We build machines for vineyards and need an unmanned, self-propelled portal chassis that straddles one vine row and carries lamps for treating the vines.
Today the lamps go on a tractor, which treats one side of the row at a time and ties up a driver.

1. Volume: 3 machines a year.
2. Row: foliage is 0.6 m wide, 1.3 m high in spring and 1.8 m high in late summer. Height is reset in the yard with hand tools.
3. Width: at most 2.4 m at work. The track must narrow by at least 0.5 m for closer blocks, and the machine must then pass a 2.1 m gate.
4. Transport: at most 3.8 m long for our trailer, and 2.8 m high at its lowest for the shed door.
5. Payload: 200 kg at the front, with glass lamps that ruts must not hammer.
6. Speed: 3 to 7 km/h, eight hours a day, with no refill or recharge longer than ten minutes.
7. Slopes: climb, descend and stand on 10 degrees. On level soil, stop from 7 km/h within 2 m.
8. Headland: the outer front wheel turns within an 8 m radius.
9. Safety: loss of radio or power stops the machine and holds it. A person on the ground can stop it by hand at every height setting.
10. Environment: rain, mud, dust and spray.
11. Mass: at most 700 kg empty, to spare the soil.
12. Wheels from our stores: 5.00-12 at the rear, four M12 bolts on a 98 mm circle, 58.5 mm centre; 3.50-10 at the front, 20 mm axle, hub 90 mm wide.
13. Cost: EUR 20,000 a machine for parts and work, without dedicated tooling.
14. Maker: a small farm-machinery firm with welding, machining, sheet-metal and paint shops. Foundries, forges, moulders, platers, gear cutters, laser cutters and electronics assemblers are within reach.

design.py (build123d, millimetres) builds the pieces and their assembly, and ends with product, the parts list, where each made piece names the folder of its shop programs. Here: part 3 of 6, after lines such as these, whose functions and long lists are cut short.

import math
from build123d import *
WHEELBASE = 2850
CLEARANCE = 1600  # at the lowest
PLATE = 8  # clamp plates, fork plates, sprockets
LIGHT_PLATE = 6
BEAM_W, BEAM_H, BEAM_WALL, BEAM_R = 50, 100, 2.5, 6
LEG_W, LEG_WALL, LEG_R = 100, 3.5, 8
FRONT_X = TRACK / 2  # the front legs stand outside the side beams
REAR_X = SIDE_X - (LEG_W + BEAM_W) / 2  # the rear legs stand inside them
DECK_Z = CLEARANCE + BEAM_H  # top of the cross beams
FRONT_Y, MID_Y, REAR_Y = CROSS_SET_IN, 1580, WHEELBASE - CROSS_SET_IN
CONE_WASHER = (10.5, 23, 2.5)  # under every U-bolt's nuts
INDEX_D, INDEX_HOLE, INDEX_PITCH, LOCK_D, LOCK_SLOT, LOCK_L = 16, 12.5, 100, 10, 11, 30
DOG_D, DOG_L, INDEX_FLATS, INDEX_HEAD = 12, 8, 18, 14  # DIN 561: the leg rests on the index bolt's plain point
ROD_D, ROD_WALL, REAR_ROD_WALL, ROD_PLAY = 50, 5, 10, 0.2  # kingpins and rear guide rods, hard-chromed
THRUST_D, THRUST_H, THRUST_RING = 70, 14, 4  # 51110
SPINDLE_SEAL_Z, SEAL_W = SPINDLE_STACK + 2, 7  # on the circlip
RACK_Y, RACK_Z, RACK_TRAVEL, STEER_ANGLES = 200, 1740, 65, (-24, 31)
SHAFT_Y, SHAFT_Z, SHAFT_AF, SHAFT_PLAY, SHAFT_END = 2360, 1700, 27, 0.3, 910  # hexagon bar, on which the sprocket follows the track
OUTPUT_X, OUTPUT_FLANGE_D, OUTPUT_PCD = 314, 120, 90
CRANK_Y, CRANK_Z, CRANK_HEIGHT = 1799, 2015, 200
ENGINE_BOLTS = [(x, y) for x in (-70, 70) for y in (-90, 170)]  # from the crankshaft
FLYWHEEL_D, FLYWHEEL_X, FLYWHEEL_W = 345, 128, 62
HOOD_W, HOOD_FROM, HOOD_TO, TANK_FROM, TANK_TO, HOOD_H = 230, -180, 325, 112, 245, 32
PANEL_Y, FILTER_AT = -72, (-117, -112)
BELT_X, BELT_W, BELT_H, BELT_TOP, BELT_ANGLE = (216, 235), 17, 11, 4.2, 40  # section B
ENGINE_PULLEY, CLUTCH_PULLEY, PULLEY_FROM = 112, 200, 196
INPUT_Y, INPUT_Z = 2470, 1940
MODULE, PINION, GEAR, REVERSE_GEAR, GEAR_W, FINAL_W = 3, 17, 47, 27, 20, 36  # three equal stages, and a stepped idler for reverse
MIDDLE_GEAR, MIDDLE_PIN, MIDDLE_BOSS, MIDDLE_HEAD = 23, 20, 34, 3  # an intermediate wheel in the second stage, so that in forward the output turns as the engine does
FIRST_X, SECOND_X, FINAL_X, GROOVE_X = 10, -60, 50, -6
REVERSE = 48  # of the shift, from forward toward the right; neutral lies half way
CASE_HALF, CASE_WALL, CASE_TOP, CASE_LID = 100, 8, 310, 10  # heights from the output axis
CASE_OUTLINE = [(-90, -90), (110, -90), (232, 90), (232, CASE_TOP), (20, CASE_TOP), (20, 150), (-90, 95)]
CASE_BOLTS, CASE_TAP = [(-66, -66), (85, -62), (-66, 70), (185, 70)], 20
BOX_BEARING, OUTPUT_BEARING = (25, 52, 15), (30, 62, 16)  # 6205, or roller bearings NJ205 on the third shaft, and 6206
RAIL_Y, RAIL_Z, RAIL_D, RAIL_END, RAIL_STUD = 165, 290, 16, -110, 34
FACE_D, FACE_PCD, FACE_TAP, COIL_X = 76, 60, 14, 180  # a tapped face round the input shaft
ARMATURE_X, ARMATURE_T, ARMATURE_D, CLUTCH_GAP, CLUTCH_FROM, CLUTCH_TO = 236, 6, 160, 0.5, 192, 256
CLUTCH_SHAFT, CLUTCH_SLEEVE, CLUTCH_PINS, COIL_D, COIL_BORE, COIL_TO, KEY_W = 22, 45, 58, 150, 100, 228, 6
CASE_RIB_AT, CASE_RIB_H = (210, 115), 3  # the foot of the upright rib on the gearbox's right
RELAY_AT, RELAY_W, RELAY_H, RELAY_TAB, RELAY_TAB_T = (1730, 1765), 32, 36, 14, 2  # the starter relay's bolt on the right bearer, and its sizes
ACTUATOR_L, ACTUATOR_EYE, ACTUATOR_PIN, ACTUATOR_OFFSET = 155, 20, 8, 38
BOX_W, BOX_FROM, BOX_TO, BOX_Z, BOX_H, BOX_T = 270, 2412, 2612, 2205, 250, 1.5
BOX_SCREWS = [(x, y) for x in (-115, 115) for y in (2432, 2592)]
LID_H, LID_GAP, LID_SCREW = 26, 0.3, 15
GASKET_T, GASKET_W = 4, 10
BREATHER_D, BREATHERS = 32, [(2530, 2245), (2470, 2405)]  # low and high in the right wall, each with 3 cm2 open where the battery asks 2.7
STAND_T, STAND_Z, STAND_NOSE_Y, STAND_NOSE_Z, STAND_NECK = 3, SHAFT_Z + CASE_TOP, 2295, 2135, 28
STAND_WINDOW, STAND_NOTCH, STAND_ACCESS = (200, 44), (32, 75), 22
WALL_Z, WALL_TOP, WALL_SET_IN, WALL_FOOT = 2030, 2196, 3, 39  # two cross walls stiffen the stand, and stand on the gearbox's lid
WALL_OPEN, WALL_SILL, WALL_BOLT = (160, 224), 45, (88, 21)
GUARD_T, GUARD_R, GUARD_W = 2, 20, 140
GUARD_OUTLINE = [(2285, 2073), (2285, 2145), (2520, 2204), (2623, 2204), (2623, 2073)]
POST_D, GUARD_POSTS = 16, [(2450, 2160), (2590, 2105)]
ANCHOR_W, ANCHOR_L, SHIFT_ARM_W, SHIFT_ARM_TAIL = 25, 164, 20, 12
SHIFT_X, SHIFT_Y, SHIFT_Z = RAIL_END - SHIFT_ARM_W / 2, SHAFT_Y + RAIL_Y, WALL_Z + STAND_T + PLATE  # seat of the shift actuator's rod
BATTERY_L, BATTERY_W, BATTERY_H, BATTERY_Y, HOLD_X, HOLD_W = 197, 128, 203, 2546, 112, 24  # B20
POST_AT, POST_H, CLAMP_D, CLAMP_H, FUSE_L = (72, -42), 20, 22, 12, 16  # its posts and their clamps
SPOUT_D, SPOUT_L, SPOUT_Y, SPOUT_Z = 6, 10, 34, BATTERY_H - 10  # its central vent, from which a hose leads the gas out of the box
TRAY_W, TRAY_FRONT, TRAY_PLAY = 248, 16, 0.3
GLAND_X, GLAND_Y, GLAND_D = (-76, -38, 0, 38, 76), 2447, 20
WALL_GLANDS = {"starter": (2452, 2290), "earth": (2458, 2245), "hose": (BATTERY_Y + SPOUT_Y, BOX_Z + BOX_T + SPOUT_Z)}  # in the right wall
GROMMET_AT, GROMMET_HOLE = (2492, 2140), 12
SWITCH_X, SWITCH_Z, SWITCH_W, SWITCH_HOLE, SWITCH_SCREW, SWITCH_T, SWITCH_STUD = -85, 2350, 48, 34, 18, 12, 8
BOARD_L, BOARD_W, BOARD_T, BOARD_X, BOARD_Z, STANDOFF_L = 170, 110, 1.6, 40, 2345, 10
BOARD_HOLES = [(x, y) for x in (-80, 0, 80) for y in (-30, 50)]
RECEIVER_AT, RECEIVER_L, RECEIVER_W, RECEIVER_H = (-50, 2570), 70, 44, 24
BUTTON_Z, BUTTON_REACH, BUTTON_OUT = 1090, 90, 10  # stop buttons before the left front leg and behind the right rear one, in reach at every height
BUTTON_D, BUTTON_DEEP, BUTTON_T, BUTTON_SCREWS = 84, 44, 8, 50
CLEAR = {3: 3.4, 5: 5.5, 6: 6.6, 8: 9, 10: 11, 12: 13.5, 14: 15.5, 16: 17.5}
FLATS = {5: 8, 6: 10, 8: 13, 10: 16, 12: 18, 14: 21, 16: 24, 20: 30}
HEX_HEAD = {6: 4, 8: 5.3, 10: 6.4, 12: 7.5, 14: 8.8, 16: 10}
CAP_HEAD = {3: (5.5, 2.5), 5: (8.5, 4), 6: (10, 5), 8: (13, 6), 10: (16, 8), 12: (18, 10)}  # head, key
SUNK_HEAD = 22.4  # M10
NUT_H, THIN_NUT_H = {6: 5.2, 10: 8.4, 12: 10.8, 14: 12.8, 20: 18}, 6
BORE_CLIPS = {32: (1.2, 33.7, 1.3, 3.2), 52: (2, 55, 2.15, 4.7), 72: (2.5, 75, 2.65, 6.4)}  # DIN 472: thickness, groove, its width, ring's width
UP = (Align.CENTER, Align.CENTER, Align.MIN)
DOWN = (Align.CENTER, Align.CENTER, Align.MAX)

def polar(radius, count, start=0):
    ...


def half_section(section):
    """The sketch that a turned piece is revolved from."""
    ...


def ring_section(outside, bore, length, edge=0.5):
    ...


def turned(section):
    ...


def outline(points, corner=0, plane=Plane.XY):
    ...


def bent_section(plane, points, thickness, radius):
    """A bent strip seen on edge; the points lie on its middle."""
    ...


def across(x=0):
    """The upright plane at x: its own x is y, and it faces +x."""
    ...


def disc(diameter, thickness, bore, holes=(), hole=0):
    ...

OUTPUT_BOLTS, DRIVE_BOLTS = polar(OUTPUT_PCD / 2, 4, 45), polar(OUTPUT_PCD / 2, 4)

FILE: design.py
# ================================================================ engine: one bought unit, about its crankshaft
LAMP_W, LAMP_H, PANEL_W, PANEL_H = 150, 92, 144, 108
KNOBS = [(-125, 205, 30), (-142, 135, -55), (-92, -110, -150), (-48, 418, 0)]  # stop lever, speed lever, oil filler and decompression lever, on the right
STARTER_AT, SOLENOID_Z = (-120, -198, -25), 42
TANK_MID = (TANK_FROM + TANK_TO) / 2


def make_engine_block():
    with BuildPart() as block:
        extrude(outline([(-135, -180), (190, -180), (190, -85), (330, -75), (330, TANK_FROM), (-135, TANK_FROM), (-150, 0)], 12, Plane.YZ), amount=92, both=True)
        with Locations(*[(side * 70, 40, -CRANK_HEIGHT) for side in (-1, 1)]):  # feet
            Box(60, 320, 26, align=UP)
        extrude(outline([(326, -68), (395, -68), (395, 72), (326, 72)], 10, Plane.YZ), amount=68, both=True)  # cylinder head
        extrude(outline([(390, -45), (445, -35), (445, 40), (390, 50)], 12, Plane.YZ), amount=48, both=True)  # rocker cover
        extrude(outline([(-85, -160), (150, -160), (160, 20), (110, 85), (-85, 85)], 28, across(-90)), amount=-52, dir=(1, 0, 0))  # timing cover
        with BuildSketch(across(-140)):
            with Locations((10, -70)):
                Circle(34)
            with Locations((85, 15)):  # starting shaft
                Circle(22)
            with Locations((-62, -138), (128, -138), (138, 10), (-62, 62), (35, 66), (35, -142)):  # its bolts
                RegularPolygon(8, 6)
        extrude(amount=-14)
        with BuildSketch(across(90)):  # main bearing housing
            Circle(75)
        extrude(amount=FLYWHEEL_X - 92)
        with BuildSketch(across(-125)):
            with Locations((205, 30)):  # injection pump, with its stop solenoid and governor actuator
                RectangleRounded(80, 56, 12)
        extrude(amount=40)
        with Locations(*[(x, y, -CRANK_HEIGHT) for x, y in ENGINE_BOLTS]):
            Cylinder(12 / 2, 22, align=UP, mode=Mode.SUBTRACT)
        with BuildSketch(across(-60)):
            Circle(20.05)
        extrude(amount=FLYWHEEL_X + 60, mode=Mode.SUBTRACT)
    return block.part


def make_engine_tank():
    """Fuel tank and radiator, with the air cleaner and silencer behind them."""
    with BuildPart() as tank:
        with BuildSketch(Plane.XY.offset(TANK_FROM)):
            with Locations((0, (HOOD_FROM + HOOD_TO) / 2)):
                RectangleRounded(HOOD_W - 8, HOOD_TO - HOOD_FROM - 8, 22)
        extrude(amount=TANK_TO - TANK_FROM)
        with Locations(*[(-HOOD_W / 2, 165, TANK_MID + z) for z in (-40, 0, 40)]):  # louvres
            Box(24, 170, 22, mode=Mode.SUBTRACT)
        with BuildSketch(Plane.YZ):  # screws of the side panels
            with Locations((PANEL_Y, TANK_MID)):
                with GridLocations(PANEL_W + 14, PANEL_H - 44, 2, 2):
                    Circle(4.5)
        extrude(amount=HOOD_W / 2, both=True)
        with BuildSketch(across(HOOD_W / 2 - 6)):  # fan pulley
            with Locations((175, TANK_MID + 12)):
                Circle(44)
                Circle(34, mode=Mode.SUBTRACT)
                Circle(16)
        extrude(amount=12)
        for x, low, high, d in ((-62, 82, 195, 112), (58, 82, 215, 104)):
            with Locations((x, 425, low)):
                Cylinder(d / 2, high - low, align=UP)
            with Locations((x, 425, high - 22)):
                Cylinder(d / 2 + 3, 12, align=UP)
            with Locations((x * 0.75, 350, 106)):  # its pipe
                Cylinder(17, 80, rotation=(90, 0, 0))
        add(make_engine_block(), mode=Mode.SUBTRACT)
    return tank.part


def make_engine_hood():
    with BuildPart() as hood:
        with BuildSketch(Plane.XY.offset(TANK_TO)):
            with Locations((0, (HOOD_FROM + HOOD_TO) / 2)):
                RectangleRounded(HOOD_W, HOOD_TO - HOOD_FROM, 26)
        extrude(amount=HOOD_H)
        fillet(hood.edges().group_by(Axis.Z)[-1], 20)
        with Locations((0, 25, TANK_TO + HOOD_H)):  # seam between tank and radiator
            Box(HOOD_W, 4, 2 * HOOD_H - 12, mode=Mode.SUBTRACT)
        with Locations((0, -80, TANK_TO + HOOD_H), (0, 130, TANK_TO + HOOD_H)):  # filler caps
            Cylinder(30, 12, align=UP)
    return hood.part


def make_engine_panel():
    with BuildPart() as panel:
        with BuildSketch():
            RectangleRounded(PANEL_W, PANEL_H, 10)
        extrude(amount=6)
        chamfer(panel.edges().group_by(Axis.Z)[-1], 4)
    return panel.part


def make_engine_lamp():
    with BuildPart() as lamp:
        with BuildSketch():
            RectangleRounded(LAMP_W, LAMP_H, 20)
        extrude(amount=12)
        fillet(lamp.edges().group_by(Axis.Z)[-1], 8)
    return lamp.part


def make_engine_starter():
    with BuildPart() as starter:
        with BuildSketch(across(STARTER_AT[0])):
            with Locations(STARTER_AT[1:]):
                Circle(46)
        extrude(amount=190)
        chamfer(starter.edges().group_by(Axis.X)[0], 8)
        with BuildSketch(across(-60)):
            with Locations((STARTER_AT[1], SOLENOID_Z)):  # solenoid
                Circle(25)
        extrude(amount=130)
        with Locations((40, -165, -25)):  # bracket
            Box(50, 50, 60)
        add(make_engine_block(), mode=Mode.SUBTRACT)
    return starter.part


def make_engine_starter_cap():
    with BuildPart() as cap:
        revolve(half_section([(0, 0), (76, 0), (76, 8, 3), (26, 8), (26, 14, 2), (0, 14)]), Axis.Z)
        with Locations((0, 0, 8)):
            with PolarLocations(27, 2, start_angle=40):  # its through bolts
                Cylinder(5, 4, align=UP)
    return cap.part


def make_engine_knob():
    return turned([(0, 0), (14, 0), (14, 10), (36, 14), (36, 26, 5), (0, 26)])


def make_engine_starter_cover():
    with BuildPart() as cover:
        extrude(outline([(-225, -22), (-178, -22), (-178, 26), (-225, 26)], 8, across(70)), amount=70)
    return cover.part


def make_engine_filter():
    return turned([(0, -95), (34, -95, 6), (40, -20), (48, -20), (48, 0), (0, 0)])


def v_grooves(pitch_d, start):
    """The rim of a two-groove pulley for section B belts, from start along its axis."""
    top, depth = pitch_d + 2 * BELT_TOP, BELT_H + 4
    half, floor = BELT_W / 2 + 0.02, BELT_W / 2 + 0.02 - depth * math.tan(math.radians(BELT_ANGLE / 2))
    return [(top, start)] + [p for x in BELT_X for p in ((top, x - half), (top - 2 * depth, x - floor), (top - 2 * depth, x + floor), (top, x + half))]


def make_flywheel():
    """Crankshaft and flywheel, along its own z."""
    outer = FLYWHEEL_X + FLYWHEEL_W
    with BuildPart() as flywheel:
        revolve(half_section([(0, -59.9), (40, -59.9), (40, FLYWHEEL_X), (FLYWHEEL_D, FLYWHEEL_X, 3), (FLYWHEEL_D, outer, 4), (FLYWHEEL_D - 56, outer, 3), 
                              (FLYWHEEL_D - 76, outer - 24), (0, outer - 24)]), Axis.Z)
        with Locations((0, 0, outer - 24)):
            with PolarLocations(100, 3, start_angle=20):
                Cylinder(16, 50, mode=Mode.SUBTRACT)
    return flywheel.part


def make_engine_pulley():
    foot, tip = FLYWHEEL_X + FLYWHEEL_W - 24, BELT_X[1] + 14
    return turned([(0, foot), (110, foot), *v_grooves(ENGINE_PULLEY, PULLEY_FROM), (ENGINE_PULLEY + 2 * BELT_TOP, tip, 1), (70, tip), (64, BELT_X[1]), (0, BELT_X[1])])


def make_v_belt():
    """In place in (y, z), its width along its own z."""
    a, b = Vector(CRANK_Y, CRANK_Z), Vector(INPUT_Y, INPUT_Z)
    way = (b - a).normalized()
    lean = math.degrees(math.acos((ENGINE_PULLEY - CLUTCH_PULLEY) / 2 / (b - a).length))
    over, under, r, big = way.rotate(Axis.Z, lean), way.rotate(Axis.Z, -lean), ENGINE_PULLEY / 2, CLUTCH_PULLEY / 2
    low = BELT_W / 2 - BELT_H * math.tan(math.radians(BELT_ANGLE / 2))
    with BuildPart() as belt:
        with BuildLine() as pitch_line:
            Line(a + over * r, b + over * big)
            ThreePointArc(b + over * big, b + way * big, b + under * big)
            Line(b + under * big, a + under * r)
            ThreePointArc(a + under * r, a - way * r, a + over * r)
        section = [(BELT_TOP, -BELT_W / 2), (BELT_TOP, BELT_W / 2), (BELT_TOP - BELT_H, low), (BELT_TOP - BELT_H, -low)]
        sweep(outline(section, plane=Plane(a + over * r, x_dir=over, z_dir=over.rotate(Axis.Z, -90))), path=pitch_line.wire())
    return belt.part


# ================================================================ gearbox: one bought unit, about its output axis
def gear_centre(a, span_a, b, span_b):
    """The point at these spans from the shafts a and b, to the right of the line from a to b."""
    apart = (b - a).length
    lean = math.acos((span_a ** 2 + apart ** 2 - span_b ** 2) / (2 * span_a * apart))
    return a + ((b - a).normalized() * span_a).rotate(Axis.Z, -math.degrees(lean))


GEAR_SPAN, IDLER_SPAN = MODULE * (PINION + GEAR) / 2, MODULE * (PINION + REVERSE_GEAR) / 2
MIDDLE_SPAN = MODULE * (MIDDLE_GEAR + GEAR) / 2
INPUT = Vector(INPUT_Y - SHAFT_Y, INPUT_Z - SHAFT_Z)
BOW = math.degrees(math.acos((INPUT.length - GEAR_SPAN) / 2 / GEAR_SPAN))
LAY = INPUT - (INPUT.normalized() * GEAR_SPAN).rotate(Axis.Z, BOW)
IDLER_ANGLE = math.acos(IDLER_SPAN / 2 / GEAR_SPAN)  # at the input shaft, from the lay shaft

IDLER = INPUT + ((LAY - INPUT).normalized() * IDLER_SPAN).rotate(Axis.Z, math.degrees(IDLER_ANGLE))
OUTPUT = Vector(0, 0)
THIRD = gear_centre(OUTPUT, GEAR_SPAN, LAY, MIDDLE_SPAN)
MIDDLE = gear_centre(THIRD, MIDDLE_SPAN, LAY, MODULE * (PINION + MIDDLE_GEAR) / 2)
SEAT_X = CASE_HALF - 18  # where the bearings begin
HOUSING_X = OUTPUT_X - 16  # end of the axle housings
NOSE_X, SHAFT_SEAL, AXLE_SEAL, RAIL_SEAL = COIL_X - 12, (25, 40), (30, 47), (RAIL_D, 26)
CAGE_D, CAGE_FROM, CAGE_TO, CAGE_ROOM, BEVEL_FROM, BEVEL_TO, SPIDER_PIN = 90, -48, FINAL_X + FINAL_W / 2, 30, 14, 28, 16  # the differential
FACE_SCREWS = polar(FACE_PCD / 2, 4, 45)
LID_BOSSES = [(s * WALL_BOLT[0], y - SHAFT_Y) for s in (1, -1) for y in (BOX_FROM + WALL_SET_IN + WALL_BOLT[1], BOX_TO - WALL_SET_IN - WALL_BOLT[1])]
LID_TAP, CLUTCH_TAP = 16, 24


def gear_outline(teeth, centre, mate, x, turn=0):
    """Involute teeth about centre; unless it is turned, a pinion points a tooth at its mate, and a wheel a gap."""
    pitch_r = MODULE * teeth / 2
    base_r, root_r, tip_r = pitch_r * math.cos(math.radians(20)), pitch_r - 1.25 * MODULE, pitch_r + MODULE

    def half_angle(r):
        pressure = math.acos(base_r / max(r, base_r))
        return (math.pi / 2 - 0.08) / teeth + math.tan(math.radians(20)) - math.radians(20) - math.tan(pressure) + pressure

    first = math.atan2(mate.Y - centre.Y, mate.X - centre.X) + (math.pi / teeth if teeth > PINION else 0) + turn
    start = max(base_r, root_r)
    radii = ([root_r] if start > root_r else []) + [start + (tip_r - start) * k / 3 for k in range(4)]
    flanks = [(r, -half_angle(r)) for r in radii] + [(r, half_angle(r)) for r in radii[::-1]]
    return outline([(r * math.cos(first + k * math.tau / teeth + a), r * math.sin(first + k * math.tau / teeth + a)) for k in range(teeth) for r, a in flanks], plane=Plane.XY.offset(x))


def make_gearbox_case():
    shafts, rail = [(p.X, p.Y) for p in (INPUT, LAY, THIRD)], (RAIL_Y, RAIL_Z)
    pin_from, pin_to = [SECOND_X + k * (GEAR_W / 2 + 0.1) for k in (-1, 1)]
    bosses = [(shafts[0], 64, CASE_HALF, NOSE_X), (shafts[0], FACE_D, NOSE_X, COIL_X),  # centre, diameter, from, to
              (rail, 28, GROOVE_X + 20, CASE_HALF), (rail, 36, -CASE_HALF, -SEAT_X), (IDLER, SPIDER_PIN, -CASE_HALF, CASE_HALF),
              (IDLER, 26, FIRST_X + GEAR_W / 2 + 0.1, CASE_HALF + 3), (IDLER, 26, -CASE_HALF - 3, FIRST_X - REVERSE - GEAR_W / 2 - 0.1),
              (MIDDLE, MIDDLE_BOSS, -CASE_HALF, pin_from), (MIDDLE, MIDDLE_PIN, pin_from, pin_to), (MIDDLE, MIDDLE_BOSS, pin_to, pin_to + MIDDLE_HEAD),
              (shafts[0], 64, -CASE_HALF - 4, -CASE_HALF), (shafts[1], 64, CASE_HALF, CASE_HALF + 4)]
    bores = [(shafts[0], BOX_BEARING[0] + 0.2, 0, COIL_X), (shafts[0], BOX_BEARING[1], NOSE_X - BOX_BEARING[2], NOSE_X), (shafts[0], SHAFT_SEAL[1], COIL_X - SEAL_W, COIL_X),
             (rail, RAIL_D + 0.1, -CASE_HALF, SEAT_X), (rail, RAIL_SEAL[1], -CASE_HALF, SEAL_W - CASE_HALF),
             *[(INPUT + Vector(at), 6, COIL_X - FACE_TAP, COIL_X) for at in FACE_SCREWS]]
    with BuildPart() as case:
        with BuildSketch(Plane.YZ) as side:
            add(outline(CASE_OUTLINE))
            fillet(side.vertices().filter_by_position(Axis.Y, -CASE_TOP, CASE_TOP - 1), 22)
        extrude(amount=CASE_HALF, both=True)
        with BuildSketch(Plane.YZ):
            add(side.sketch_local)
            offset(amount=-CASE_WALL)
            with Locations(((CASE_OUTLINE[3][0] + CASE_OUTLINE[4][0]) / 2, CASE_TOP)):
                Rectangle(CASE_OUTLINE[3][0] - CASE_OUTLINE[4][0] - 2 * CASE_WALL, 4 * CASE_WALL)
        extrude(amount=CASE_HALF - CASE_WALL, both=True, mode=Mode.SUBTRACT)
        for s in (1, -1):
            with BuildSketch(across(s * SEAT_X)):  # bosses for the bearings
                with Locations(*shafts, (0, 0)):
                    Circle(38)
            extrude(amount=s * (CASE_HALF - SEAT_X - 1))
            with BuildSketch(across(s * CASE_HALF)):  # and for the bolts
                with Locations(*CASE_BOLTS):
                    Circle(11)
            extrude(amount=-s * (CASE_TAP + 4))
            axle = [(0, CASE_HALF), (90, CASE_HALF), (90, 150), (72, 175), (68, HOUSING_X - 40), (88, HOUSING_X - 30), (88, HOUSING_X, 2), (0, HOUSING_X)]
            bore = [(0, SEAT_X), (62, SEAT_X), (62, SEAT_X + 16), (54, SEAT_X + 16), (54, HOUSING_X - 24), (62, HOUSING_X - 24), (62, HOUSING_X - 8), (47, HOUSING_X - 8), (47, HOUSING_X), (0, HOUSING_X)]
            add(turned(axle), rotation=(0, 90 * s, 0))
            add(turned(bore), rotation=(0, 90 * s, 0), mode=Mode.SUBTRACT)
            with BuildSketch(across(s * SEAT_X)):
                with Locations(*shafts):
                    Circle(BOX_BEARING[1] / 2)
            extrude(amount=s * BOX_BEARING[2], mode=Mode.SUBTRACT)
            with BuildSketch(across(s * CASE_HALF)):
                with Locations(*CASE_BOLTS):
                    Circle(12 / 2)
            extrude(amount=-s * CASE_TAP, mode=Mode.SUBTRACT)
        with BuildSketch(across(-CASE_HALF)):  # ribs on the right side
            with Locations((CASE_OUTLINE[4][0], INPUT.Y)):
                Rectangle(CASE_RIB_AT[0] - CASE_OUTLINE[4][0], CASE_WALL, align=(Align.MIN, Align.CENTER))
            with Locations(CASE_RIB_AT):
                Rectangle(CASE_WALL, CASE_TOP - CASE_RIB_AT[1], align=(Align.CENTER, Align.MIN))
        extrude(amount=-CASE_RIB_H)
        with BuildSketch(across(CASE_HALF)):  # ribs of the nose
            with Locations(shafts[0]):
                with PolarLocations(40, 2):
                    Rectangle(24, 8)
        extrude(amount=40)
        for s, centre in ((-1, shafts[0]), (1, shafts[1])):  # screws of the bearing caps
            with BuildSketch(across(s * CASE_HALF)):
                with Locations(centre):
                    with PolarLocations(24, 3, start_angle=90):
                        RegularPolygon(5.5, 6)
            extrude(amount=s * 8)
        for features, mode in ((bosses, Mode.ADD), (bores, Mode.SUBTRACT)):  # nose, faces, rail guides, the pins of idler and intermediate wheel, bearing caps
            for centre, d, low, high in features:
                with BuildSketch(across(low)):
                    with Locations(centre):
                        Circle(d / 2)
                extrude(amount=high - low, mode=mode)
    return case.part


def make_gearbox_lid():
    front, rear = CASE_OUTLINE[4][0], CASE_OUTLINE[3][0]
    with BuildPart() as lid:
        with BuildSketch(Plane.XY.offset(CASE_TOP)):
            with Locations((0, (front + rear) / 2)):
                RectangleRounded(2 * CASE_HALF + 12, rear - front + 14, 10)
        extrude(amount=CASE_LID)
        with BuildSketch(Plane.XY.offset(CASE_TOP + CASE_LID)):  # its bolts
            with Locations(*[(x, y) for x in (-55, 0, 55) for y in (front + 5, rear - 5)]):
                RegularPolygon(7.5, 6)
        extrude(amount=5)
        with Locations(*[(x, y, WALL_Z - SHAFT_Z) for x, y in LID_BOSSES]):
            Cylinder(10, WALL_Z - SHAFT_Z - CASE_TOP, align=DOWN)
            Cylinder(8 / 2, LID_TAP, align=DOWN, mode=Mode.SUBTRACT)
    return lid.part


def make_gearbox_plug():
    with BuildPart() as plug:
        revolve(half_section([(0, 0), (28, 0), (28, 12, 2), (0, 12)]), Axis.Z)
        with BuildSketch():
            SlotOverall(26, 7, rotation=90)
        extrude(amount=26)
    return plug.part


def splines(play):
    with BuildSketch() as sketch:
        Circle(21 / 2 + play)
        with PolarLocations(0, 3):
            Rectangle(BOX_BEARING[0], 5 + 2 * play)
        Circle(BOX_BEARING[0] / 2 + play, mode=Mode.INTERSECT)
    return sketch.sketch


def make_input_shaft():
    with BuildPart() as shaft:
        extrude(splines(0), amount=SEAT_X, both=True)
        for low, high, d in ((1 - SEAT_X - BOX_BEARING[2], -SEAT_X, BOX_BEARING[0]), (SEAT_X, CLUTCH_FROM, BOX_BEARING[0]), (CLUTCH_FROM, CLUTCH_TO - 1, CLUTCH_SHAFT)):
            with Locations((0, 0, low)):
                Cylinder(d / 2, high - low, align=UP)
        with Locations((CLUTCH_SHAFT / 2 - 0.5, 0, CLUTCH_FROM + 4)):  # the clutch's key
            Box(KEY_W, KEY_W, 32, align=UP)
        with Locations((0, 0, CLUTCH_TO - 1)):
            Cylinder(12 / 2, CLUTCH_TAP, align=DOWN, mode=Mode.SUBTRACT)  # M12
    return shaft.part


def make_sliding_pinion():
    with BuildPart() as pinion:
        extrude(gear_outline(PINION, INPUT, LAY, FIRST_X), amount=GEAR_W / 2, both=True)
        revolve(half_section([(0, GROOVE_X - 9), (40, GROOVE_X - 9), (40, GROOVE_X - 4.1), (31, GROOVE_X - 4.1), (31, GROOVE_X + 4.1), (40, GROOVE_X + 4.1), (40, FIRST_X), (0, FIRST_X)]), Axis.Z)
        extrude(splines(0.08), amount=SEAT_X, both=True, mode=Mode.SUBTRACT)
    return pinion.part


def make_reverse_idler():
    """Its pinion always runs with the lay shaft; in reverse the sliding pinion meets its wheel."""
    with BuildPart() as idler:
        extrude(gear_outline(PINION, IDLER, LAY, FIRST_X, (2 * IDLER_ANGLE - math.pi) * GEAR / PINION), amount=GEAR_W / 2, both=True)
        extrude(gear_outline(REVERSE_GEAR, IDLER, INPUT, FIRST_X - REVERSE, IDLER_ANGLE * PINION / REVERSE_GEAR), amount=GEAR_W / 2, both=True)
        with Locations((0, 0, FIRST_X)):
            Cylinder(15, REVERSE, align=DOWN)
        Cylinder(SPIDER_PIN / 2 + 0.03, 2 * SEAT_X, mode=Mode.SUBTRACT)
    return idler.part


def make_intermediate_wheel():
    """It runs on a needle cage on a headed steel pin in the right wall"""
    with BuildPart() as wheel:
        extrude(gear_outline(MIDDLE_GEAR, MIDDLE, LAY, SECOND_X), amount=GEAR_W / 2, both=True)
        Cylinder(MIDDLE_PIN / 2 + 0.03, 2 * SEAT_X, mode=Mode.SUBTRACT)
    return wheel.part


def geared_shaft(centre, *gears):
    with BuildPart() as shaft:
        Cylinder(BOX_BEARING[0] / 2, 2 * (SEAT_X + BOX_BEARING[2] - 1))
        Cylinder(BOX_BEARING[0] / 2 + 3, 2 * SEAT_X)
        for teeth, mate, x, width, *turn in gears:
            extrude(gear_outline(teeth, centre, mate, x, *turn), amount=width / 2, both=True)
    return shaft.part


def make_lay_shaft():
    return geared_shaft(LAY, (GEAR, INPUT, FIRST_X, GEAR_W), (PINION, MIDDLE, SECOND_X, GEAR_W))


def make_third_shaft():
    between = math.radians((LAY - MIDDLE).get_angle(THIRD - MIDDLE))  # the intermediate wheel's two meshes
    return geared_shaft(THIRD, (GEAR, MIDDLE, SECOND_X, GEAR_W, (between * MIDDLE_GEAR - math.pi) / GEAR), (PINION, OUTPUT, FINAL_X, FINAL_W))


def make_differential_cage():
    """With the final wheel; its cross pin lies along its own x."""
    with BuildPart() as cage:
        with Locations((0, 0, CAGE_FROM)):
            Cylinder(CAGE_D / 2, CAGE_TO - CAGE_FROM, align=UP)
        extrude(gear_outline(GEAR, OUTPUT, THIRD, FINAL_X), amount=FINAL_W / 2, both=True)
        Box(2 * CAGE_ROOM, CAGE_D, 2 * CAGE_ROOM, mode=Mode.SUBTRACT)
        Cylinder(OUTPUT_BEARING[0] / 2 + 0.05, 2 * SEAT_X, mode=Mode.SUBTRACT)
        Cylinder(SPIDER_PIN / 2, 2 * CAGE_ROOM, rotation=(0, 90, 0))
    return cage.part


def bevel_section(bore):
    """A mitre gear as its pitch cone, with the apex at z = 0"""
    return [(bore, BEVEL_FROM), (2 * BEVEL_FROM - 0.2, BEVEL_FROM), (2 * BEVEL_TO - 0.2, BEVEL_TO), (2 * BEVEL_TO - 0.2, CAGE_ROOM - 0.1)]


def make_differential_pinion():
    return turned(bevel_section(SPIDER_PIN + 0.06) + [(SPIDER_PIN + 0.06, CAGE_ROOM - 0.1)])


def output_shaft(s):
    journal, collar = OUTPUT_BEARING[0], (CAGE_TO if s > 0 else -CAGE_FROM) + 0.1
    with BuildPart() as shaft:
        revolve(half_section([(d, s * z) for d, z in (*bevel_section(0), (journal, CAGE_ROOM - 0.1), (journal, collar), (36, collar), (36, SEAT_X), (journal, SEAT_X), (journal, HOUSING_X + 2),
                                                      (OUTPUT_FLANGE_D, HOUSING_X + 2), (OUTPUT_FLANGE_D, OUTPUT_X), (0, OUTPUT_X))]), Axis.Z)
        with Locations(*[(x, y, s * (OUTPUT_X - 7)) for x, y in OUTPUT_BOLTS]):
            Cylinder(10 / 2, 14, mode=Mode.SUBTRACT)
    return shaft.part


def make_left_output():
    return output_shaft(1)


def make_right_output():
    return output_shaft(-1)


def make_gearbox_bearing(size):
    return turned(ring_section(size[1], size[0] + 0.06, size[2]))


def make_shaft_seal(shaft, seat):
    """As it is before the shaft spreads its lip."""
    return turned([(shaft + 3, 0), (seat + 0.3, 0), (seat + 0.3, SEAL_W, 0.5), (shaft + 3, SEAL_W), (shaft + 3, 5), (shaft - 1.6, 3.5), (shaft - 1.6, 2.5), (shaft + 3, 1)])


def make_shift_fork():
    """With its rail, which leaves the case through a seal and ends in a stud."""
    with BuildPart() as fork:
        with BuildSketch(across(GROOVE_X)):
            with Locations((INPUT.X, INPUT.Y)):
                Circle(22)
            Polygon((INPUT.X + 6, INPUT.Y - 8), (RAIL_Y + 6, RAIL_Z - 8), (RAIL_Y - 6, RAIL_Z + 8), (INPUT.X - 6, INPUT.Y + 8), align=None)
            with Locations((INPUT.X, INPUT.Y)):
                Circle(15.6, mode=Mode.SUBTRACT)
        extrude(amount=4, both=True)
        for d, low, high in ((26, GROOVE_X - 16, GROOVE_X + 16), (RAIL_D, RAIL_END, SEAT_X - 0.1), (10, RAIL_END - RAIL_STUD, RAIL_END)):
            with BuildSketch(across(low)):
                with Locations((RAIL_Y, RAIL_Z)):
                    Circle(d / 2)
            extrude(amount=high - low)
    return fork.part


SHIFT_ARM_L, SHIFT_ARM_TAP, SHIFT_ARM_BORE = SHIFT_Z - SHAFT_Z - RAIL_Z, 14, 10.2


def make_shift_arm():
    """About the rail's stud, which lies along x; the actuator is pinned on its top."""
    with BuildPart() as arm:
        with Locations((0, 0, -SHIFT_ARM_TAIL)):
            Box(SHIFT_ARM_W, SHIFT_ARM_W, SHIFT_ARM_L + SHIFT_ARM_TAIL, align=UP)
        Cylinder(SHIFT_ARM_BORE / 2, SHIFT_ARM_W, rotation=(0, 90, 0), mode=Mode.SUBTRACT)
        with Locations((0, 0, SHIFT_ARM_L)):
            Cylinder(6 / 2, SHIFT_ARM_TAP, align=DOWN, mode=Mode.SUBTRACT)  # M6
    return arm.part


# ================================================================ clutch and shift actuator: bought units
def make_clutch_coil():
    with BuildPart() as coil:
        revolve(half_section([(42, COIL_X), (COIL_D, COIL_X, 1), (COIL_D, COIL_TO), (COIL_BORE, COIL_TO), (COIL_BORE, COIL_X + LIGHT_PLATE), (42, COIL_X + LIGHT_PLATE)]), Axis.Z)
        with Locations(*[(x, y, COIL_X) for x, y in FACE_SCREWS]):
            Cylinder(CLEAR[6] / 2, LIGHT_PLATE, align=UP, mode=Mode.SUBTRACT)
    return coil.part


def make_clutch_pulley():
    """It runs on the clutch's hub, and the armature is drawn against its face."""
    top, front, bore = CLUTCH_PULLEY + 2 * BELT_TOP, CLUTCH_TO - 6, CLUTCH_SLEEVE + 0.06
    return turned([(bore, CLUTCH_FROM + 2.1), (COIL_BORE - 1, CLUTCH_FROM + 2.1), (COIL_BORE - 1, COIL_TO + 1), (COIL_D + 1, COIL_TO + 1), (COIL_D + 1, PULLEY_FROM),
                   *v_grooves(CLUTCH_PULLEY, PULLEY_FROM), (top, front, 2), (ARMATURE_D + 4, front), (ARMATURE_D + 4, ARMATURE_X), (bore, ARMATURE_X)])


def make_clutch_armature():
    with BuildPart() as armature:
        with BuildSketch(Plane.XY.offset(ARMATURE_X)):
            Circle(ARMATURE_D / 2)
            Circle(CLUTCH_SLEEVE / 2 + 0.05, mode=Mode.SUBTRACT)
            with PolarLocations(CLUTCH_PINS, 6):
                Circle(4.05, mode=Mode.SUBTRACT)
        extrude(amount=ARMATURE_T)
    return armature.part


def make_clutch_hub():
    back = ARMATURE_X + ARMATURE_T + CLUTCH_GAP
    with BuildPart() as hub:
        revolve(half_section([(CLUTCH_SHAFT + 0.02, CLUTCH_FROM), (52, CLUTCH_FROM), (52, CLUTCH_FROM + 2), (CLUTCH_SLEEVE, CLUTCH_FROM + 2), (CLUTCH_SLEEVE, back), (COIL_D, back),
                              (COIL_D, back + 5, 1), (70, back + 5), (56, CLUTCH_TO, 2), (CLUTCH_SHAFT + 0.02, CLUTCH_TO)]), Axis.Z)
        with Locations((0, 0, back)):
            with PolarLocations(CLUTCH_PINS, 6):  # the armature's pins, and the cups of the springs that lift it
                Cylinder(4, ARMATURE_T - 1, align=DOWN)
                Cylinder(13, 11, align=UP)
        with Locations((CLUTCH_SHAFT / 2, 0, CLUTCH_FROM)):  # keyway
            Box(KEY_W, KEY_W, CLUTCH_TO - CLUTCH_FROM, align=UP, mode=Mode.SUBTRACT)
    return hub.part


def make_actuator():
    """The rear pin lies along x at the origin, the rod points to +z, the motor lies at +x."""
    with BuildPart() as housing:
        with BuildSketch(Plane.XY.offset(14)):
            with Locations((ACTUATOR_OFFSET / 2, 0)):
                SlotCenterToCenter(ACTUATOR_OFFSET, 44)
        extrude(amount=30)
        fillet(housing.edges().filter_by(Plane.XY), 2.5)
        with Locations((0, 0, 8)):
            Box(ACTUATOR_EYE - 0.2, ACTUATOR_EYE, 16)
        Cylinder(ACTUATOR_EYE / 2, ACTUATOR_EYE - 0.2, rotation=(0, 90, 0))
        Cylinder(ACTUATOR_PIN / 2 + 0.1, 2 * ACTUATOR_EYE, rotation=(0, 90, 0), mode=Mode.SUBTRACT)
        with Locations((ACTUATOR_OFFSET, 0, 44)):
            Cylinder(17, 58, align=UP)
        with Locations((0, 0, 44)):
            Cylinder(16.5, ACTUATOR_L - 61, align=UP)
            Cylinder(ACTUATOR_EYE / 2 - 0.05, ACTUATOR_L, align=UP, mode=Mode.SUBTRACT)
    return housing.part


def make_actuator_rod():
    with BuildPart() as rod:
        revolve(half_section([(0, 44), (ACTUATOR_EYE - 0.2, 44), (ACTUATOR_EYE - 0.2, ACTUATOR_L + 10, 2), (0, ACTUATOR_L + 10)]), Axis.Z)
        with Locations((0, 0, ACTUATOR_L)):
            Cylinder(ACTUATOR_PIN / 2 + 0.1, 2 * ACTUATOR_EYE, rotation=(0, 90, 0), mode=Mode.SUBTRACT)
    return rod.part


# ================================================================ stand, guard and control box
STAND_HOLES = [*[(at, CLEAR[6]) for at in GUARD_POSTS], (GROMMET_AT, GROMMET_HOLE)]  # in the left cheek
ACCESS_HOLES = [(x, y + SHAFT_Y) for x, y in LID_BOSSES if y + SHAFT_Y > BATTERY_Y]  # over the rear wall's bolts
STAND_SIDE = [(BOX_FROM, BOX_Z), (BOX_FROM, BOX_Z - STAND_NECK), (STAND_NOSE_Y, STAND_NOSE_Z), (STAND_NOSE_Y, STAND_Z), (BOX_TO, STAND_Z), (BOX_TO, BOX_Z)]
FLOOR_SCREWS = BOX_SCREWS + [(side * HOLD_X, BATTERY_Y) for side in (-1, 1)]


def make_box_stand():
    x, top = (BOX_W - STAND_T) / 2, BOX_Z - STAND_T / 2
    with BuildPart() as stand:
        extrude(bent_section(Plane.XZ, [(-x, STAND_Z), (-x, top), (x, top), (x, STAND_Z)], STAND_T, STAND_T), amount=BOX_TO, dir=(0, 1, 0))
        extrude(outline(STAND_SIDE, plane=Plane.YZ), amount=BOX_W, both=True, mode=Mode.INTERSECT)
        with BuildSketch(Plane.YZ):
            for at, d in STAND_HOLES:
                with Locations(at):
                    Circle(d / 2)
        extrude(amount=BOX_W, mode=Mode.SUBTRACT)
        with BuildSketch(Plane.YZ):  # the shift arm passes the right cheek
            with Locations((SHIFT_Y, STAND_Z)):
                RectangleRounded(STAND_NOTCH[0], 2 * STAND_NOTCH[1], 8)
        extrude(amount=-BOX_W, mode=Mode.SUBTRACT)
        with BuildSketch(Plane.XY.offset(BOX_Z)):
            with Locations(*FLOOR_SCREWS):
                Circle(CLEAR[6] / 2)
            with Locations(*ACCESS_HOLES):
                Circle(STAND_ACCESS / 2)
            with Locations((0, GLAND_Y)):
                RectangleRounded(*STAND_WINDOW, 10)
        extrude(amount=-STAND_T, mode=Mode.SUBTRACT)
    return stand.part


WALL_HALF, WALL_H, WALL_R = BOX_W / 2 - STAND_T, WALL_TOP - WALL_Z, 15


def wall_opening(plane=Plane.XY):
    with BuildSketch(plane) as opening:
        Polygon((-WALL_OPEN[0] / 2, WALL_SILL), (WALL_OPEN[0] / 2, WALL_SILL), (WALL_OPEN[1] / 2, WALL_H), (-WALL_OPEN[1] / 2, WALL_H), align=None)
        fillet(opening.vertices().group_by(Axis.Y)[0], WALL_R)
    return opening.sketch


def make_stand_wall():
    """About the middle of its heel; its foot points to +y, and the cables pass between its horns."""
    with BuildPart() as wall:
        extrude(bent_section(Plane.YZ, [(STAND_T / 2, WALL_H), (STAND_T / 2, STAND_T / 2), (WALL_FOOT, STAND_T / 2)], STAND_T, STAND_T), amount=WALL_HALF, both=True)
        extrude(wall_opening(Plane.XZ), amount=-STAND_T, mode=Mode.SUBTRACT)
        with Locations(*[(s * WALL_BOLT[0], WALL_BOLT[1]) for s in (1, -1)]):
            Cylinder(CLEAR[8] / 2, STAND_T, align=UP, mode=Mode.SUBTRACT)
    return wall.part


def make_guard_hood():
    with BuildPart() as hood:
        extrude(bent_section(Plane.YZ, GUARD_OUTLINE, GUARD_T, GUARD_R), amount=GUARD_W - GUARD_T, dir=(1, 0, 0))
    return hood.part


def make_guard_cheek():
    with BuildPart() as cheek:
        with BuildSketch():
            with BuildLine():
                FilletPolyline(GUARD_OUTLINE, radius=GUARD_R + GUARD_T / 2)
                Line(GUARD_OUTLINE[-1], GUARD_OUTLINE[0])
            make_face()
            with Locations(*GUARD_POSTS):
                Circle(CLEAR[6] / 2, mode=Mode.SUBTRACT)
        extrude(amount=GUARD_T)
    return cheek.part


POST_TAP = 16


def make_guard_post():
    with BuildPart() as post:
        Cylinder(POST_D / 2, GUARD_W - GUARD_T, align=UP)
        Cylinder(6 / 2, POST_TAP, align=UP, mode=Mode.SUBTRACT)  # M6
        with Locations((0, 0, GUARD_W - GUARD_T)):
            Cylinder(6 / 2, POST_TAP, align=DOWN, mode=Mode.SUBTRACT)
    return post.part


def make_actuator_anchor():
    """It lies on the feet of both walls."""
    with BuildPart() as anchor:
        with BuildSketch():
            RectangleRounded(ANCHOR_W, ANCHOR_L, 4)
            with Locations((0, SHIFT_Y - BOX_Y)):
                Circle(6 / 2, mode=Mode.SUBTRACT)  # M6
        extrude(amount=PLATE)
    return anchor.part


BOX_Y, BOX_L = (BOX_FROM + BOX_TO) / 2, BOX_TO - BOX_FROM
LID_SCREW_Z = BOX_H + BOX_T - LID_SCREW
CLINCH_HOLE, STANDOFF_HOLE = 6.4, 4.2
RIGHT_HOLES = [(BREATHERS, BREATHER_D + 0.2), (WALL_GLANDS.values(), GLAND_D + 0.2)]
STANDOFFS = [(BOARD_X - x, BOARD_Z + y) for x, y in BOARD_HOLES]
SWITCH_SCREWS = [(SWITCH_X + k * SWITCH_SCREW, SWITCH_Z + k * SWITCH_SCREW) for k in (-1, 1)]
FRONT_HOLES = [(STANDOFFS, STANDOFF_HOLE), (SWITCH_SCREWS, CLEAR[5]), ([(SWITCH_X, SWITCH_Z)], SWITCH_HOLE)]


def make_box_shell():
    """Front and side walls, about the middle of the floor's underside."""
    x, front = (BOX_W - BOX_T) / 2, (BOX_T - BOX_L) / 2
    with BuildPart() as shell:
        extrude(bent_section(Plane.XY, [(-x, BOX_L / 2), (-x, front), (x, front), (x, BOX_L / 2)], BOX_T, BOX_T), amount=BOX_H, dir=(0, 0, 1))
        with BuildSketch(Plane.XZ):
            for places, d in FRONT_HOLES:
                with Locations(*[(x, z - BOX_Z) for x, z in places]):
                    Circle(d / 2)
        extrude(amount=BOX_L, mode=Mode.SUBTRACT)
        with BuildSketch(Plane.YZ):
            with Locations((0, LID_SCREW_Z)):
                Circle(CLINCH_HOLE / 2)
        extrude(amount=BOX_W, both=True, mode=Mode.SUBTRACT)
        with BuildSketch(Plane.YZ):
            for places, d in RIGHT_HOLES:
                with Locations(*[(y - BOX_Y, z - BOX_Z) for y, z in places]):
                    Circle(d / 2)
        extrude(amount=-BOX_W, mode=Mode.SUBTRACT)
    return shell.part


def make_box_floor():
    with BuildPart() as floor:
        with BuildSketch() as shape:
            with Locations((0, BOX_T / 2)):
                Rectangle(BOX_W - 2 * BOX_T, BOX_L - BOX_T)
            fillet(shape.vertices().group_by(Axis.Y)[0], BOX_T + 0.5)
            with Locations(*[(x, y - BOX_Y) for x, y in FLOOR_SCREWS]):
                Circle(CLEAR[6] / 2, mode=Mode.SUBTRACT)
            with Locations(*[(x, GLAND_Y - BOX_Y) for x in GLAND_X]):
                Circle((GLAND_D + 0.2) / 2, mode=Mode.SUBTRACT)
        extrude(amount=BOX_T)
    return floor.part


def make_box_back():
    with BuildPart() as wall:
        Box(BOX_W - 2 * BOX_T, BOX_H - BOX_T, BOX_T, align=(Align.CENTER, Align.MIN, Align.MIN))
    return wall.part


LID_X, LID_Y = BOX_W / 2 + LID_GAP + BOX_T, BOX_L / 2 + LID_GAP + BOX_T  # to the outside of its flanges
LID_RISE = 0.7 * GASKET_T  # over the rim of the walls
LID_FLAT = (LID_X - 2 * BOX_T - 1, LID_Y - 2 * BOX_T - 1)  # half the length of each flange


def make_box_lid():
    """A tray with open corners, about the middle of its top face."""
    with BuildPart() as lid:
        for plane, half, length in ((Plane.XZ, LID_X, LID_FLAT[1]), (Plane.YZ, LID_Y, LID_FLAT[0])):
            x = half - BOX_T / 2
            extrude(bent_section(plane, [(-x, -LID_H), (-x, -BOX_T / 2), (x, -BOX_T / 2), (x, -LID_H)], BOX_T, BOX_T), amount=length, both=True)
        with BuildSketch(Plane.YZ):
            with Locations((0, -LID_SCREW - LID_RISE)):
                Circle(CLEAR[5] / 2)
        extrude(amount=BOX_W, both=True, mode=Mode.SUBTRACT)
    return lid.part


def make_lid_gasket():
    """As it is before the walls' rim sinks 1.2 into it."""
    with BuildPart() as gasket:
        with BuildSketch():
            RectangleRounded(BOX_W - 0.6, BOX_L - 0.6, 0.5)
            Rectangle(BOX_W - 2 * GASKET_W, BOX_L - 2 * GASKET_W, mode=Mode.SUBTRACT)
        extrude(amount=-GASKET_T)
    return gasket.part


def make_breather():
    """A hood over a filter; its louvre opens toward -y."""
    with BuildPart() as breather:
        revolve(half_section([(BREATHER_D - 6, -9), (BREATHER_D, -9, 0.5), (BREATHER_D, 0), (BREATHER_D + 8, 0), (BREATHER_D + 8, 18, 3), (0, 18), (0, 15), (BREATHER_D - 6, 15)]), Axis.Z)
        with Locations((0, 0, 2)):
            Box(24, BREATHER_D, 13, align=(Align.CENTER, Align.MAX, Align.MIN), mode=Mode.SUBTRACT)
    return breather.part


def make_battery():
    with BuildPart() as battery:
        with BuildSketch():
            RectangleRounded(BATTERY_L - 4, BATTERY_W - 4, 6)
        extrude(amount=BATTERY_H - 20)
        with BuildSketch(Plane.XY.offset(BATTERY_H - 20)):
            RectangleRounded(BATTERY_L, BATTERY_W, 6)
        extrude(amount=20)
        with Locations(*[(side * POST_AT[0], POST_AT[1], BATTERY_H) for side in (-1, 1)]):  # posts, JIS T1
            Cone(7.5, 6.5, POST_H, align=UP)
        with BuildSketch(across(-BATTERY_L / 2)):
            with Locations((SPOUT_Y, SPOUT_Z)):
                Circle(SPOUT_D / 2)
        extrude(amount=-SPOUT_L)
    return battery.part


def make_battery_clamp(fused=False):
    """About the foot of its post; a bolt through the ears draws it shut."""
    with BuildPart() as clamp:
        with BuildSketch(Plane.XY.offset((POST_H - CLAMP_H) / 2)):
            Circle(CLAMP_D / 2)
            Rectangle(12, CLAMP_D, align=(Align.CENTER, Align.MIN))
            Rectangle(2, CLAMP_D, align=(Align.CENTER, Align.MIN), mode=Mode.SUBTRACT)
            if fused:
                with Locations((0, -(CLAMP_D + FUSE_L) / 2 + 1)):
                    Rectangle(20, FUSE_L + 2)
        extrude(amount=CLAMP_H)
        with Locations((0, CLAMP_D - 5, POST_H / 2)):
            Cylinder(3, 24, rotation=(0, 90, 0))
        Cone(7.5, 6.5, POST_H, align=UP, mode=Mode.SUBTRACT)
    return clamp.part


def make_cable_saddle():
    with BuildPart() as saddle:
        extrude(bent_section(Plane.XZ, [(-18, 0.6), (-12.5, 0.6), (-12.5, 10), (12.5, 10), (12.5, 0.6), (18, 0.6)], 1.2, 0.6), amount=8, both=True)
    return saddle.part


def make_battery_tray():
    """A fork round the battery's foot; the back wall closes it."""
    wide, deep = BATTERY_L / 2 - 2 + TRAY_PLAY, BATTERY_W / 2 - 2 + TRAY_PLAY
    half = [(wide, -deep), (wide, deep - 2), (TRAY_W / 2, deep - 2), (TRAY_W / 2, -deep - TRAY_FRONT)]
    with BuildPart() as tray:
        with BuildSketch():
            add(outline(half + [(-x, y) for x, y in half[::-1]], 3))
            with Locations(*[(x, y - BATTERY_Y) for x, y in FLOOR_SCREWS if y >= BATTERY_Y]):
                Circle(CLEAR[6] / 2, mode=Mode.SUBTRACT)
        extrude(amount=LIGHT_PLATE)
    return tray.part


def make_battery_bar():
    with BuildPart() as bar:
        with BuildSketch():
            RectangleRounded(2 * HOLD_X + HOLD_W, HOLD_W, 5)
            with GridLocations(2 * HOLD_X, 0, 2, 1):
                Circle(CLEAR[6] / 2, mode=Mode.SUBTRACT)
        extrude(amount=LIGHT_PLATE)
    return bar.part


def make_control_board():
    with BuildPart() as board:
        with BuildSketch():
            Rectangle(BOARD_L, BOARD_W)
            with Locations(*BOARD_HOLES):
                Circle(3.2 / 2, mode=Mode.SUBTRACT)
        extrude(amount=BOARD_T)
    return board.part


def make_isolator():
    """Its plate lies on the panel at z = 0, its knob stands toward +z."""
    with BuildPart() as switch:
        with BuildSketch():
            RectangleRounded(SWITCH_W, SWITCH_W, 4)
            with Locations((-SWITCH_SCREW, -SWITCH_SCREW), (SWITCH_SCREW, SWITCH_SCREW)):
                Circle(5 / 2, mode=Mode.SUBTRACT)
        extrude(amount=SWITCH_T)
        Cylinder(16, SWITCH_T + 3, align=UP)
        with BuildSketch(Plane.XY.offset(SWITCH_T + 3)):
            SlotOverall(38, 9, rotation=90)
        extrude(amount=12)
        Cylinder(SWITCH_HOLE / 2 - 0.3, 32, align=DOWN)
        with Locations((0, 0, -32)):  # studs, an upper and a lower for each pole
            with GridLocations(2 * SWITCH_STUD, 2 * SWITCH_STUD, 2, 2):
                Cylinder(4, 12, align=DOWN)
    return switch.part


def make_receiver():
    with BuildPart() as receiver:
        with BuildSketch():
            RectangleRounded(RECEIVER_L, RECEIVER_W, 3)
        extrude(amount=RECEIVER_H)
        with Locations((RECEIVER_L / 2, 0, RECEIVER_H / 2)):  # aerial
            Cylinder(3, 70, rotation=(0, 90, 0), align=UP)
    return receiver.part


def make_starter_relay():
    """About the hole in its tab; its case lies toward -x, with the fuse's cap on top."""
    with BuildPart() as relay:
        with BuildSketch():
            RectangleRounded(2 * RELAY_TAB + 4, 18, 1.5)
            Circle(CLEAR[6] / 2, mode=Mode.SUBTRACT)
        extrude(amount=RELAY_TAB_T)
        with BuildSketch():
            with Locations((-RELAY_TAB - RELAY_W / 2, 0)):
                RectangleRounded(RELAY_W, RELAY_W, 2)
        extrude(amount=RELAY_H)
        with Locations((-RELAY_TAB - RELAY_W / 2, 0, RELAY_H)):
            Box(24, 10, 6, align=UP)
    return relay.part


def make_gland():
    with BuildPart() as gland:
        with BuildSketch():
            RegularPolygon(25 / 2, 6, major_radius=False)
        extrude(amount=6.5)
        revolve(half_section([(0, -9), (GLAND_D, -9, 0.5), (GLAND_D, 0), (24, 6.5), (24, 27, 4), (0, 27)]), Axis.Z)
        Cylinder(14 / 2, 60, mode=Mode.SUBTRACT)
    return gland.part


def make_grommet():
    """Pushed in from outside, its tapered lip first."""
    half = STAND_T / 2
    return turned([(8, half + 2, 0.5), (GROMMET_HOLE + 4, half + 2, 0.8), (GROMMET_HOLE + 4, half), (GROMMET_HOLE, half), (GROMMET_HOLE, -half),
                   (GROMMET_HOLE + 1.6, -half), (GROMMET_HOLE - 1, -half - 3), (8, -half - 3)])


def make_button_bracket():
    with BuildPart() as bracket:
        with BuildSketch():
            Circle(BUTTON_D / 2 - 4)
            with Locations((0, -BUTTON_REACH / 2)):
                Rectangle(40, BUTTON_REACH)
            with GridLocations(BUTTON_SCREWS, 0, 2, 1):
                Circle(CLEAR[5] / 2, mode=Mode.SUBTRACT)
        extrude(amount=BUTTON_T)
    return bracket.part


def make_stop_station():
    with BuildPart() as station:
        revolve(half_section([(0, 0), (BUTTON_D, 0, 2), (BUTTON_D, BUTTON_DEEP, 7), (0, BUTTON_DEEP)]), Axis.Z)
        with Locations((0, 0, BUTTON_DEEP / 2)):  # reset button
            Cylinder(7, BUTTON_D / 2 + 5, rotation=(0, 90, 0), align=UP)
        with GridLocations(BUTTON_SCREWS, 0, 2, 1):
            Cylinder(5 / 2, 14, align=UP, mode=Mode.SUBTRACT)
    return station.part


def make_stop_collar():
    return turned([(0, 0), (56, 0), (56, 2), (30, 2), (30, 11), (0, 11)])


def make_stop_mushroom():
    return turned([(0, 0), (22, 0), (22, 7), (40, 9), (40, 18, 3), (0, 21)])


# ================================================================ standard parts
def shank(d, length):
    return half_section([(0, 0), (0, -length), (d, -length, min(0.6, d / 8)), (d, 0)])


def make_hex_bolt(d, length):
    with BuildPart() as bolt:
        with BuildSketch():
            RegularPolygon(FLATS[d] / 2, 6, major_radius=False)
        extrude(amount=HEX_HEAD[d])
        revolve(shank(d, length), Axis.Z)
    return bolt.part


def make_index_bolt():
    with BuildPart() as bolt:
        with BuildSketch():
            RegularPolygon(INDEX_FLATS / 2, 6, major_radius=False)
        extrude(amount=INDEX_HEAD)
        revolve(shank(INDEX_D, LOCK_L - DOG_L), Axis.Z)
        revolve(shank(DOG_D, LOCK_L), Axis.Z)
    return bolt.part


def make_cap_screw(d, length):
    head, key = CAP_HEAD[d]
    with BuildPart() as screw:
        revolve(half_section([(0, 0), (head, 0), (head, d, d / 10), (0, d)]), Axis.Z)
        revolve(shank(d, length), Axis.Z)
        with BuildSketch(Plane.XY.offset(d)):
            RegularPolygon(key / 2, 6, major_radius=False)
        extrude(amount=-0.55 * d, mode=Mode.SUBTRACT)
    return screw.part


def make_countersunk_screw(d, length):
    with BuildPart() as screw:
        revolve(half_section([(0, 0), (SUNK_HEAD, 0), (d, (d - SUNK_HEAD) / 2), (d, -length, 0.6), (0, -length)]), Axis.Z)
        with BuildSketch():
            RegularPolygon(0.3 * d, 6, major_radius=False)
        extrude(amount=-0.36 * d, mode=Mode.SUBTRACT)
    return screw.part


def make_set_screw(d, length):
    with BuildPart() as screw:
        revolve(shank(d, length), Axis.Z)
        with BuildSketch():
            RegularPolygon(d / 4, 6, major_radius=False)
        extrude(amount=-d / 2, mode=Mode.SUBTRACT)
    return screw.part

def make_shoulder_screw(d, length, thread, thread_l):
    with BuildPart() as screw:
        revolve(half_section([(0, 0), (d - 0.03, 0), (d - 0.03, length), (1.6 * d, length), (1.6 * d, length + 0.75 * d, 0.5), (0, length + 0.75 * d)]), Axis.Z)
        revolve(shank(thread, thread_l), Axis.Z)
        with BuildSketch(Plane.XY.offset(length + 0.75 * d)):
            RegularPolygon(d / 4, 6, major_radius=False)
        extrude(amount=-0.4 * d, mode=Mode.SUBTRACT)
    return screw.part


def make_plain_nut(d, flats, height):
    with BuildPart() as nut:
        with BuildSketch():
            RegularPolygon(flats / 2, 6, major_radius=False)
            Circle(d / 2, mode=Mode.SUBTRACT)
        extrude(amount=height)
    return nut.part


def make_lock_nut(d):
    with BuildPart() as nut:
        add(make_plain_nut(d, FLATS[d], NUT_H[d]))
        revolve(half_section([(d, NUT_H[d]), (0.94 * FLATS[d], NUT_H[d]), (0.8 * FLATS[d], NUT_H[d] + 0.3 * d), (d, NUT_H[d] + 0.3 * d)]), Axis.Z)
    return nut.part


def make_washer(bore, outside, thickness):
    return disc(outside, thickness, bore)


def make_stud(d, length):
    with BuildPart() as stud:
        revolve(shank(d, length), Axis.Z)
    return stud.part


def make_spring_pin(d, length):
    with BuildPart() as pin:
        revolve(half_section([(0.6 * d, -length / 2), (d, -length / 2, 1), (d, length / 2, 1), (0.6 * d, length / 2)]), Axis.Z)
        with Locations((d / 2, 0, 0)):
            Box(d, 1, length, mode=Mode.SUBTRACT)
    return pin.part


def make_inner_ring(size):
    bore, outside, width = size
    return turned([(bore, 0), (bore + 0.32 * (outside - bore), 0), (bore + 0.32 * (outside - bore), width), (bore, width)])


def make_outer_ring(size):
    """With its balls and seals."""
    bore, outside, width = size
    inside, rim = bore + 0.32 * (outside - bore) + 0.1, outside - 0.25 * (outside - bore)
    return turned([(inside, 0.3), (rim, 0.3), (rim, 0), (outside, 0), (outside, width), (rim, width), (rim, width - 0.3), (inside, width - 0.3)])


def make_thrust_shaft_washer():
    with BuildPart() as washer:
        revolve(half_section(ring_section(THRUST_D, ROD_D, THRUST_RING, 0.3)), Axis.Z)
        revolve(half_section([(ROD_D + 5, THRUST_RING), (THRUST_D - 5, THRUST_RING), (THRUST_D - 5, THRUST_H - THRUST_RING, 1.5), (ROD_D + 5, THRUST_H - THRUST_RING, 1.5)]), Axis.Z)  # balls and cage
    return washer.part


def make_thrust_housing_washer():
    return turned(ring_section(THRUST_D, ROD_D + 2, THRUST_RING, 0.3))


def circlip(outside, inside, thickness):
    with BuildPart() as clip:
        with BuildSketch():
            Circle(outside / 2)
            Circle(inside / 2, mode=Mode.SUBTRACT)
            Rectangle(inside / 6, outside, align=(Align.CENTER, Align.MAX), mode=Mode.SUBTRACT)
        extrude(amount=thickness)
    return clip.part


def make_bore_circlip(bore):
    thickness, groove, _, width = BORE_CLIPS[bore]
    return circlip(groove, groove - 2 * width, thickness)


def make_shaft_circlip(sizes):
    thickness, groove, _, width = sizes
    return circlip(groove + 2 * width, groove, thickness)


def make_clinch_nut():
    return turned([(5, -0.9), (CLINCH_HOLE, -0.9), (CLINCH_HOLE, 0), (8.7, 0), (8.7, 2), (5, 2)])


def make_standoff():
    return turned([(3, 0), (STANDOFF_HOLE, 0), (STANDOFF_HOLE, STANDOFF_L), (3, STANDOFF_L)])


# ================================================================ where each copy stands, what holds it, and how it goes in
X, Y, Z = Vector(1, 0, 0), Vector(0, 1, 0), Vector(0, 0, 1)
SIDES = {1: "left", -1: "right"}
ENDS = {1: "front", -1: "rear"}
BUTTONS = {s: Vector(s * (x + BUTTON_OUT), y, BUTTON_Z) for s, x, y in ((1, FRONT_X, -LEG_W / 2 - BUTTON_REACH), (-1, REAR_X, WHEELBASE + LEG_W / 2 + BUTTON_REACH))}
SET_AT_REST = {f"{side} {name}": 0 for side in SIDES.values() for name in ("track", "tie length")}
AT, BODIES = {}, {"frame": []}
JOINS, JOINTS, STOPS, LOOPS, COUPLES, FOLLOWERS, SPRINGS, DRIVES, ORDER = [], [], [], [], [], [], [], [], []


def copy(name, body, point=(0, 0, 0), z=Z, x=None):
    """One more copy of a piece, with its origin at point and its own z and x as given."""
    AT.setdefault(name, []).append(Plane(point, x_dir=x or (Y if abs(z.X) > 0.9 else X), z_dir=z).location)
    BODIES.setdefault(body, []).append(f"{name}-{len(AT[name])}")
    return BODIES[body][-1]


def round_about(point, places, z=Z, x=None):
    """Places of a piece's sketch, in the product."""
    plane = Plane(point, x_dir=x or (Y if abs(z.X) > 0.9 else X), z_dir=z)
    return [plane.from_local_coords(place) for place in places]


def join(how, first, *others):
    JOINS.extend([other, first, how] for other in others)


def xyz(vector):
    return [round(value, 4) + 0 for value in vector]


def joint(name, kind, on, moves, at, axis, **more):
    JOINTS.append({"name": name, "type": kind, "on": on, "moves": moves, "at": xyz(at), "axis": xyz(axis), **more})
    return name


def put(copies, way=None, travel=0, **more):
    step = {"put": [copies] if isinstance(copies, str) else list(copies), **more}
    return step if way is None else {**step, "from": xyz(way), "travel": travel}


def group(name, *steps):
    ORDER.append({"group": name, "steps": list(steps)})
    return "@" + name


def bearing(size, inner_body, outer_body, point, z=Z):
    return [copy(f"Bearing {size} inner ring", inner_body, point, z), copy(f"Bearing {size} outer ring", outer_body, point, z)]


def clamp(name, body, bars, way, span, along, seat):
    """U-bolts whose bars bear at bars, and the steps that fit the washers and nuts at seat below them."""
    bolts, ends = [copy(name, body, at, way, along) for at in bars], [at + along * (k * span / 2) - way * seat for at in bars for k in (-1, 1)]
    washers = [copy("Conical washer M10", body, at, -way) for at in ends]
    nuts = [copy("Lock nut M10", body, at - way * CONE_WASHER[2], -way) for at in ends]
    return bolts, [put(washers, -way, 40), put(nuts, -way, 40)]


def straight_ahead(s):
    """While one side is set, its wheel points ahead and the other side stands."""
    return {"steering": 0, f"{SIDES[s]} spindle": 0, f"{SIDES[-s]} track": 0, f"{SIDES[-s]} tie length": 0}


def steering_range(s):
    return sorted(s * angle for angle in STEER_ANGLES)


def leg_axis(s, e):
    return Vector(s * FRONT_X, 0) if e > 0 else Vector(s * REAR_X, WHEELBASE)


# ---------------------------------------------------------------- frame
CROSS_BEAMS = [copy("Cross beam", "frame", (0, y, CLEARANCE + BEAM_H / 2)) for y in (FRONT_Y, MID_Y, REAR_Y)]
CARRIER = copy("Steering carrier", "frame", (0, RACK_Y, DECK_Z))
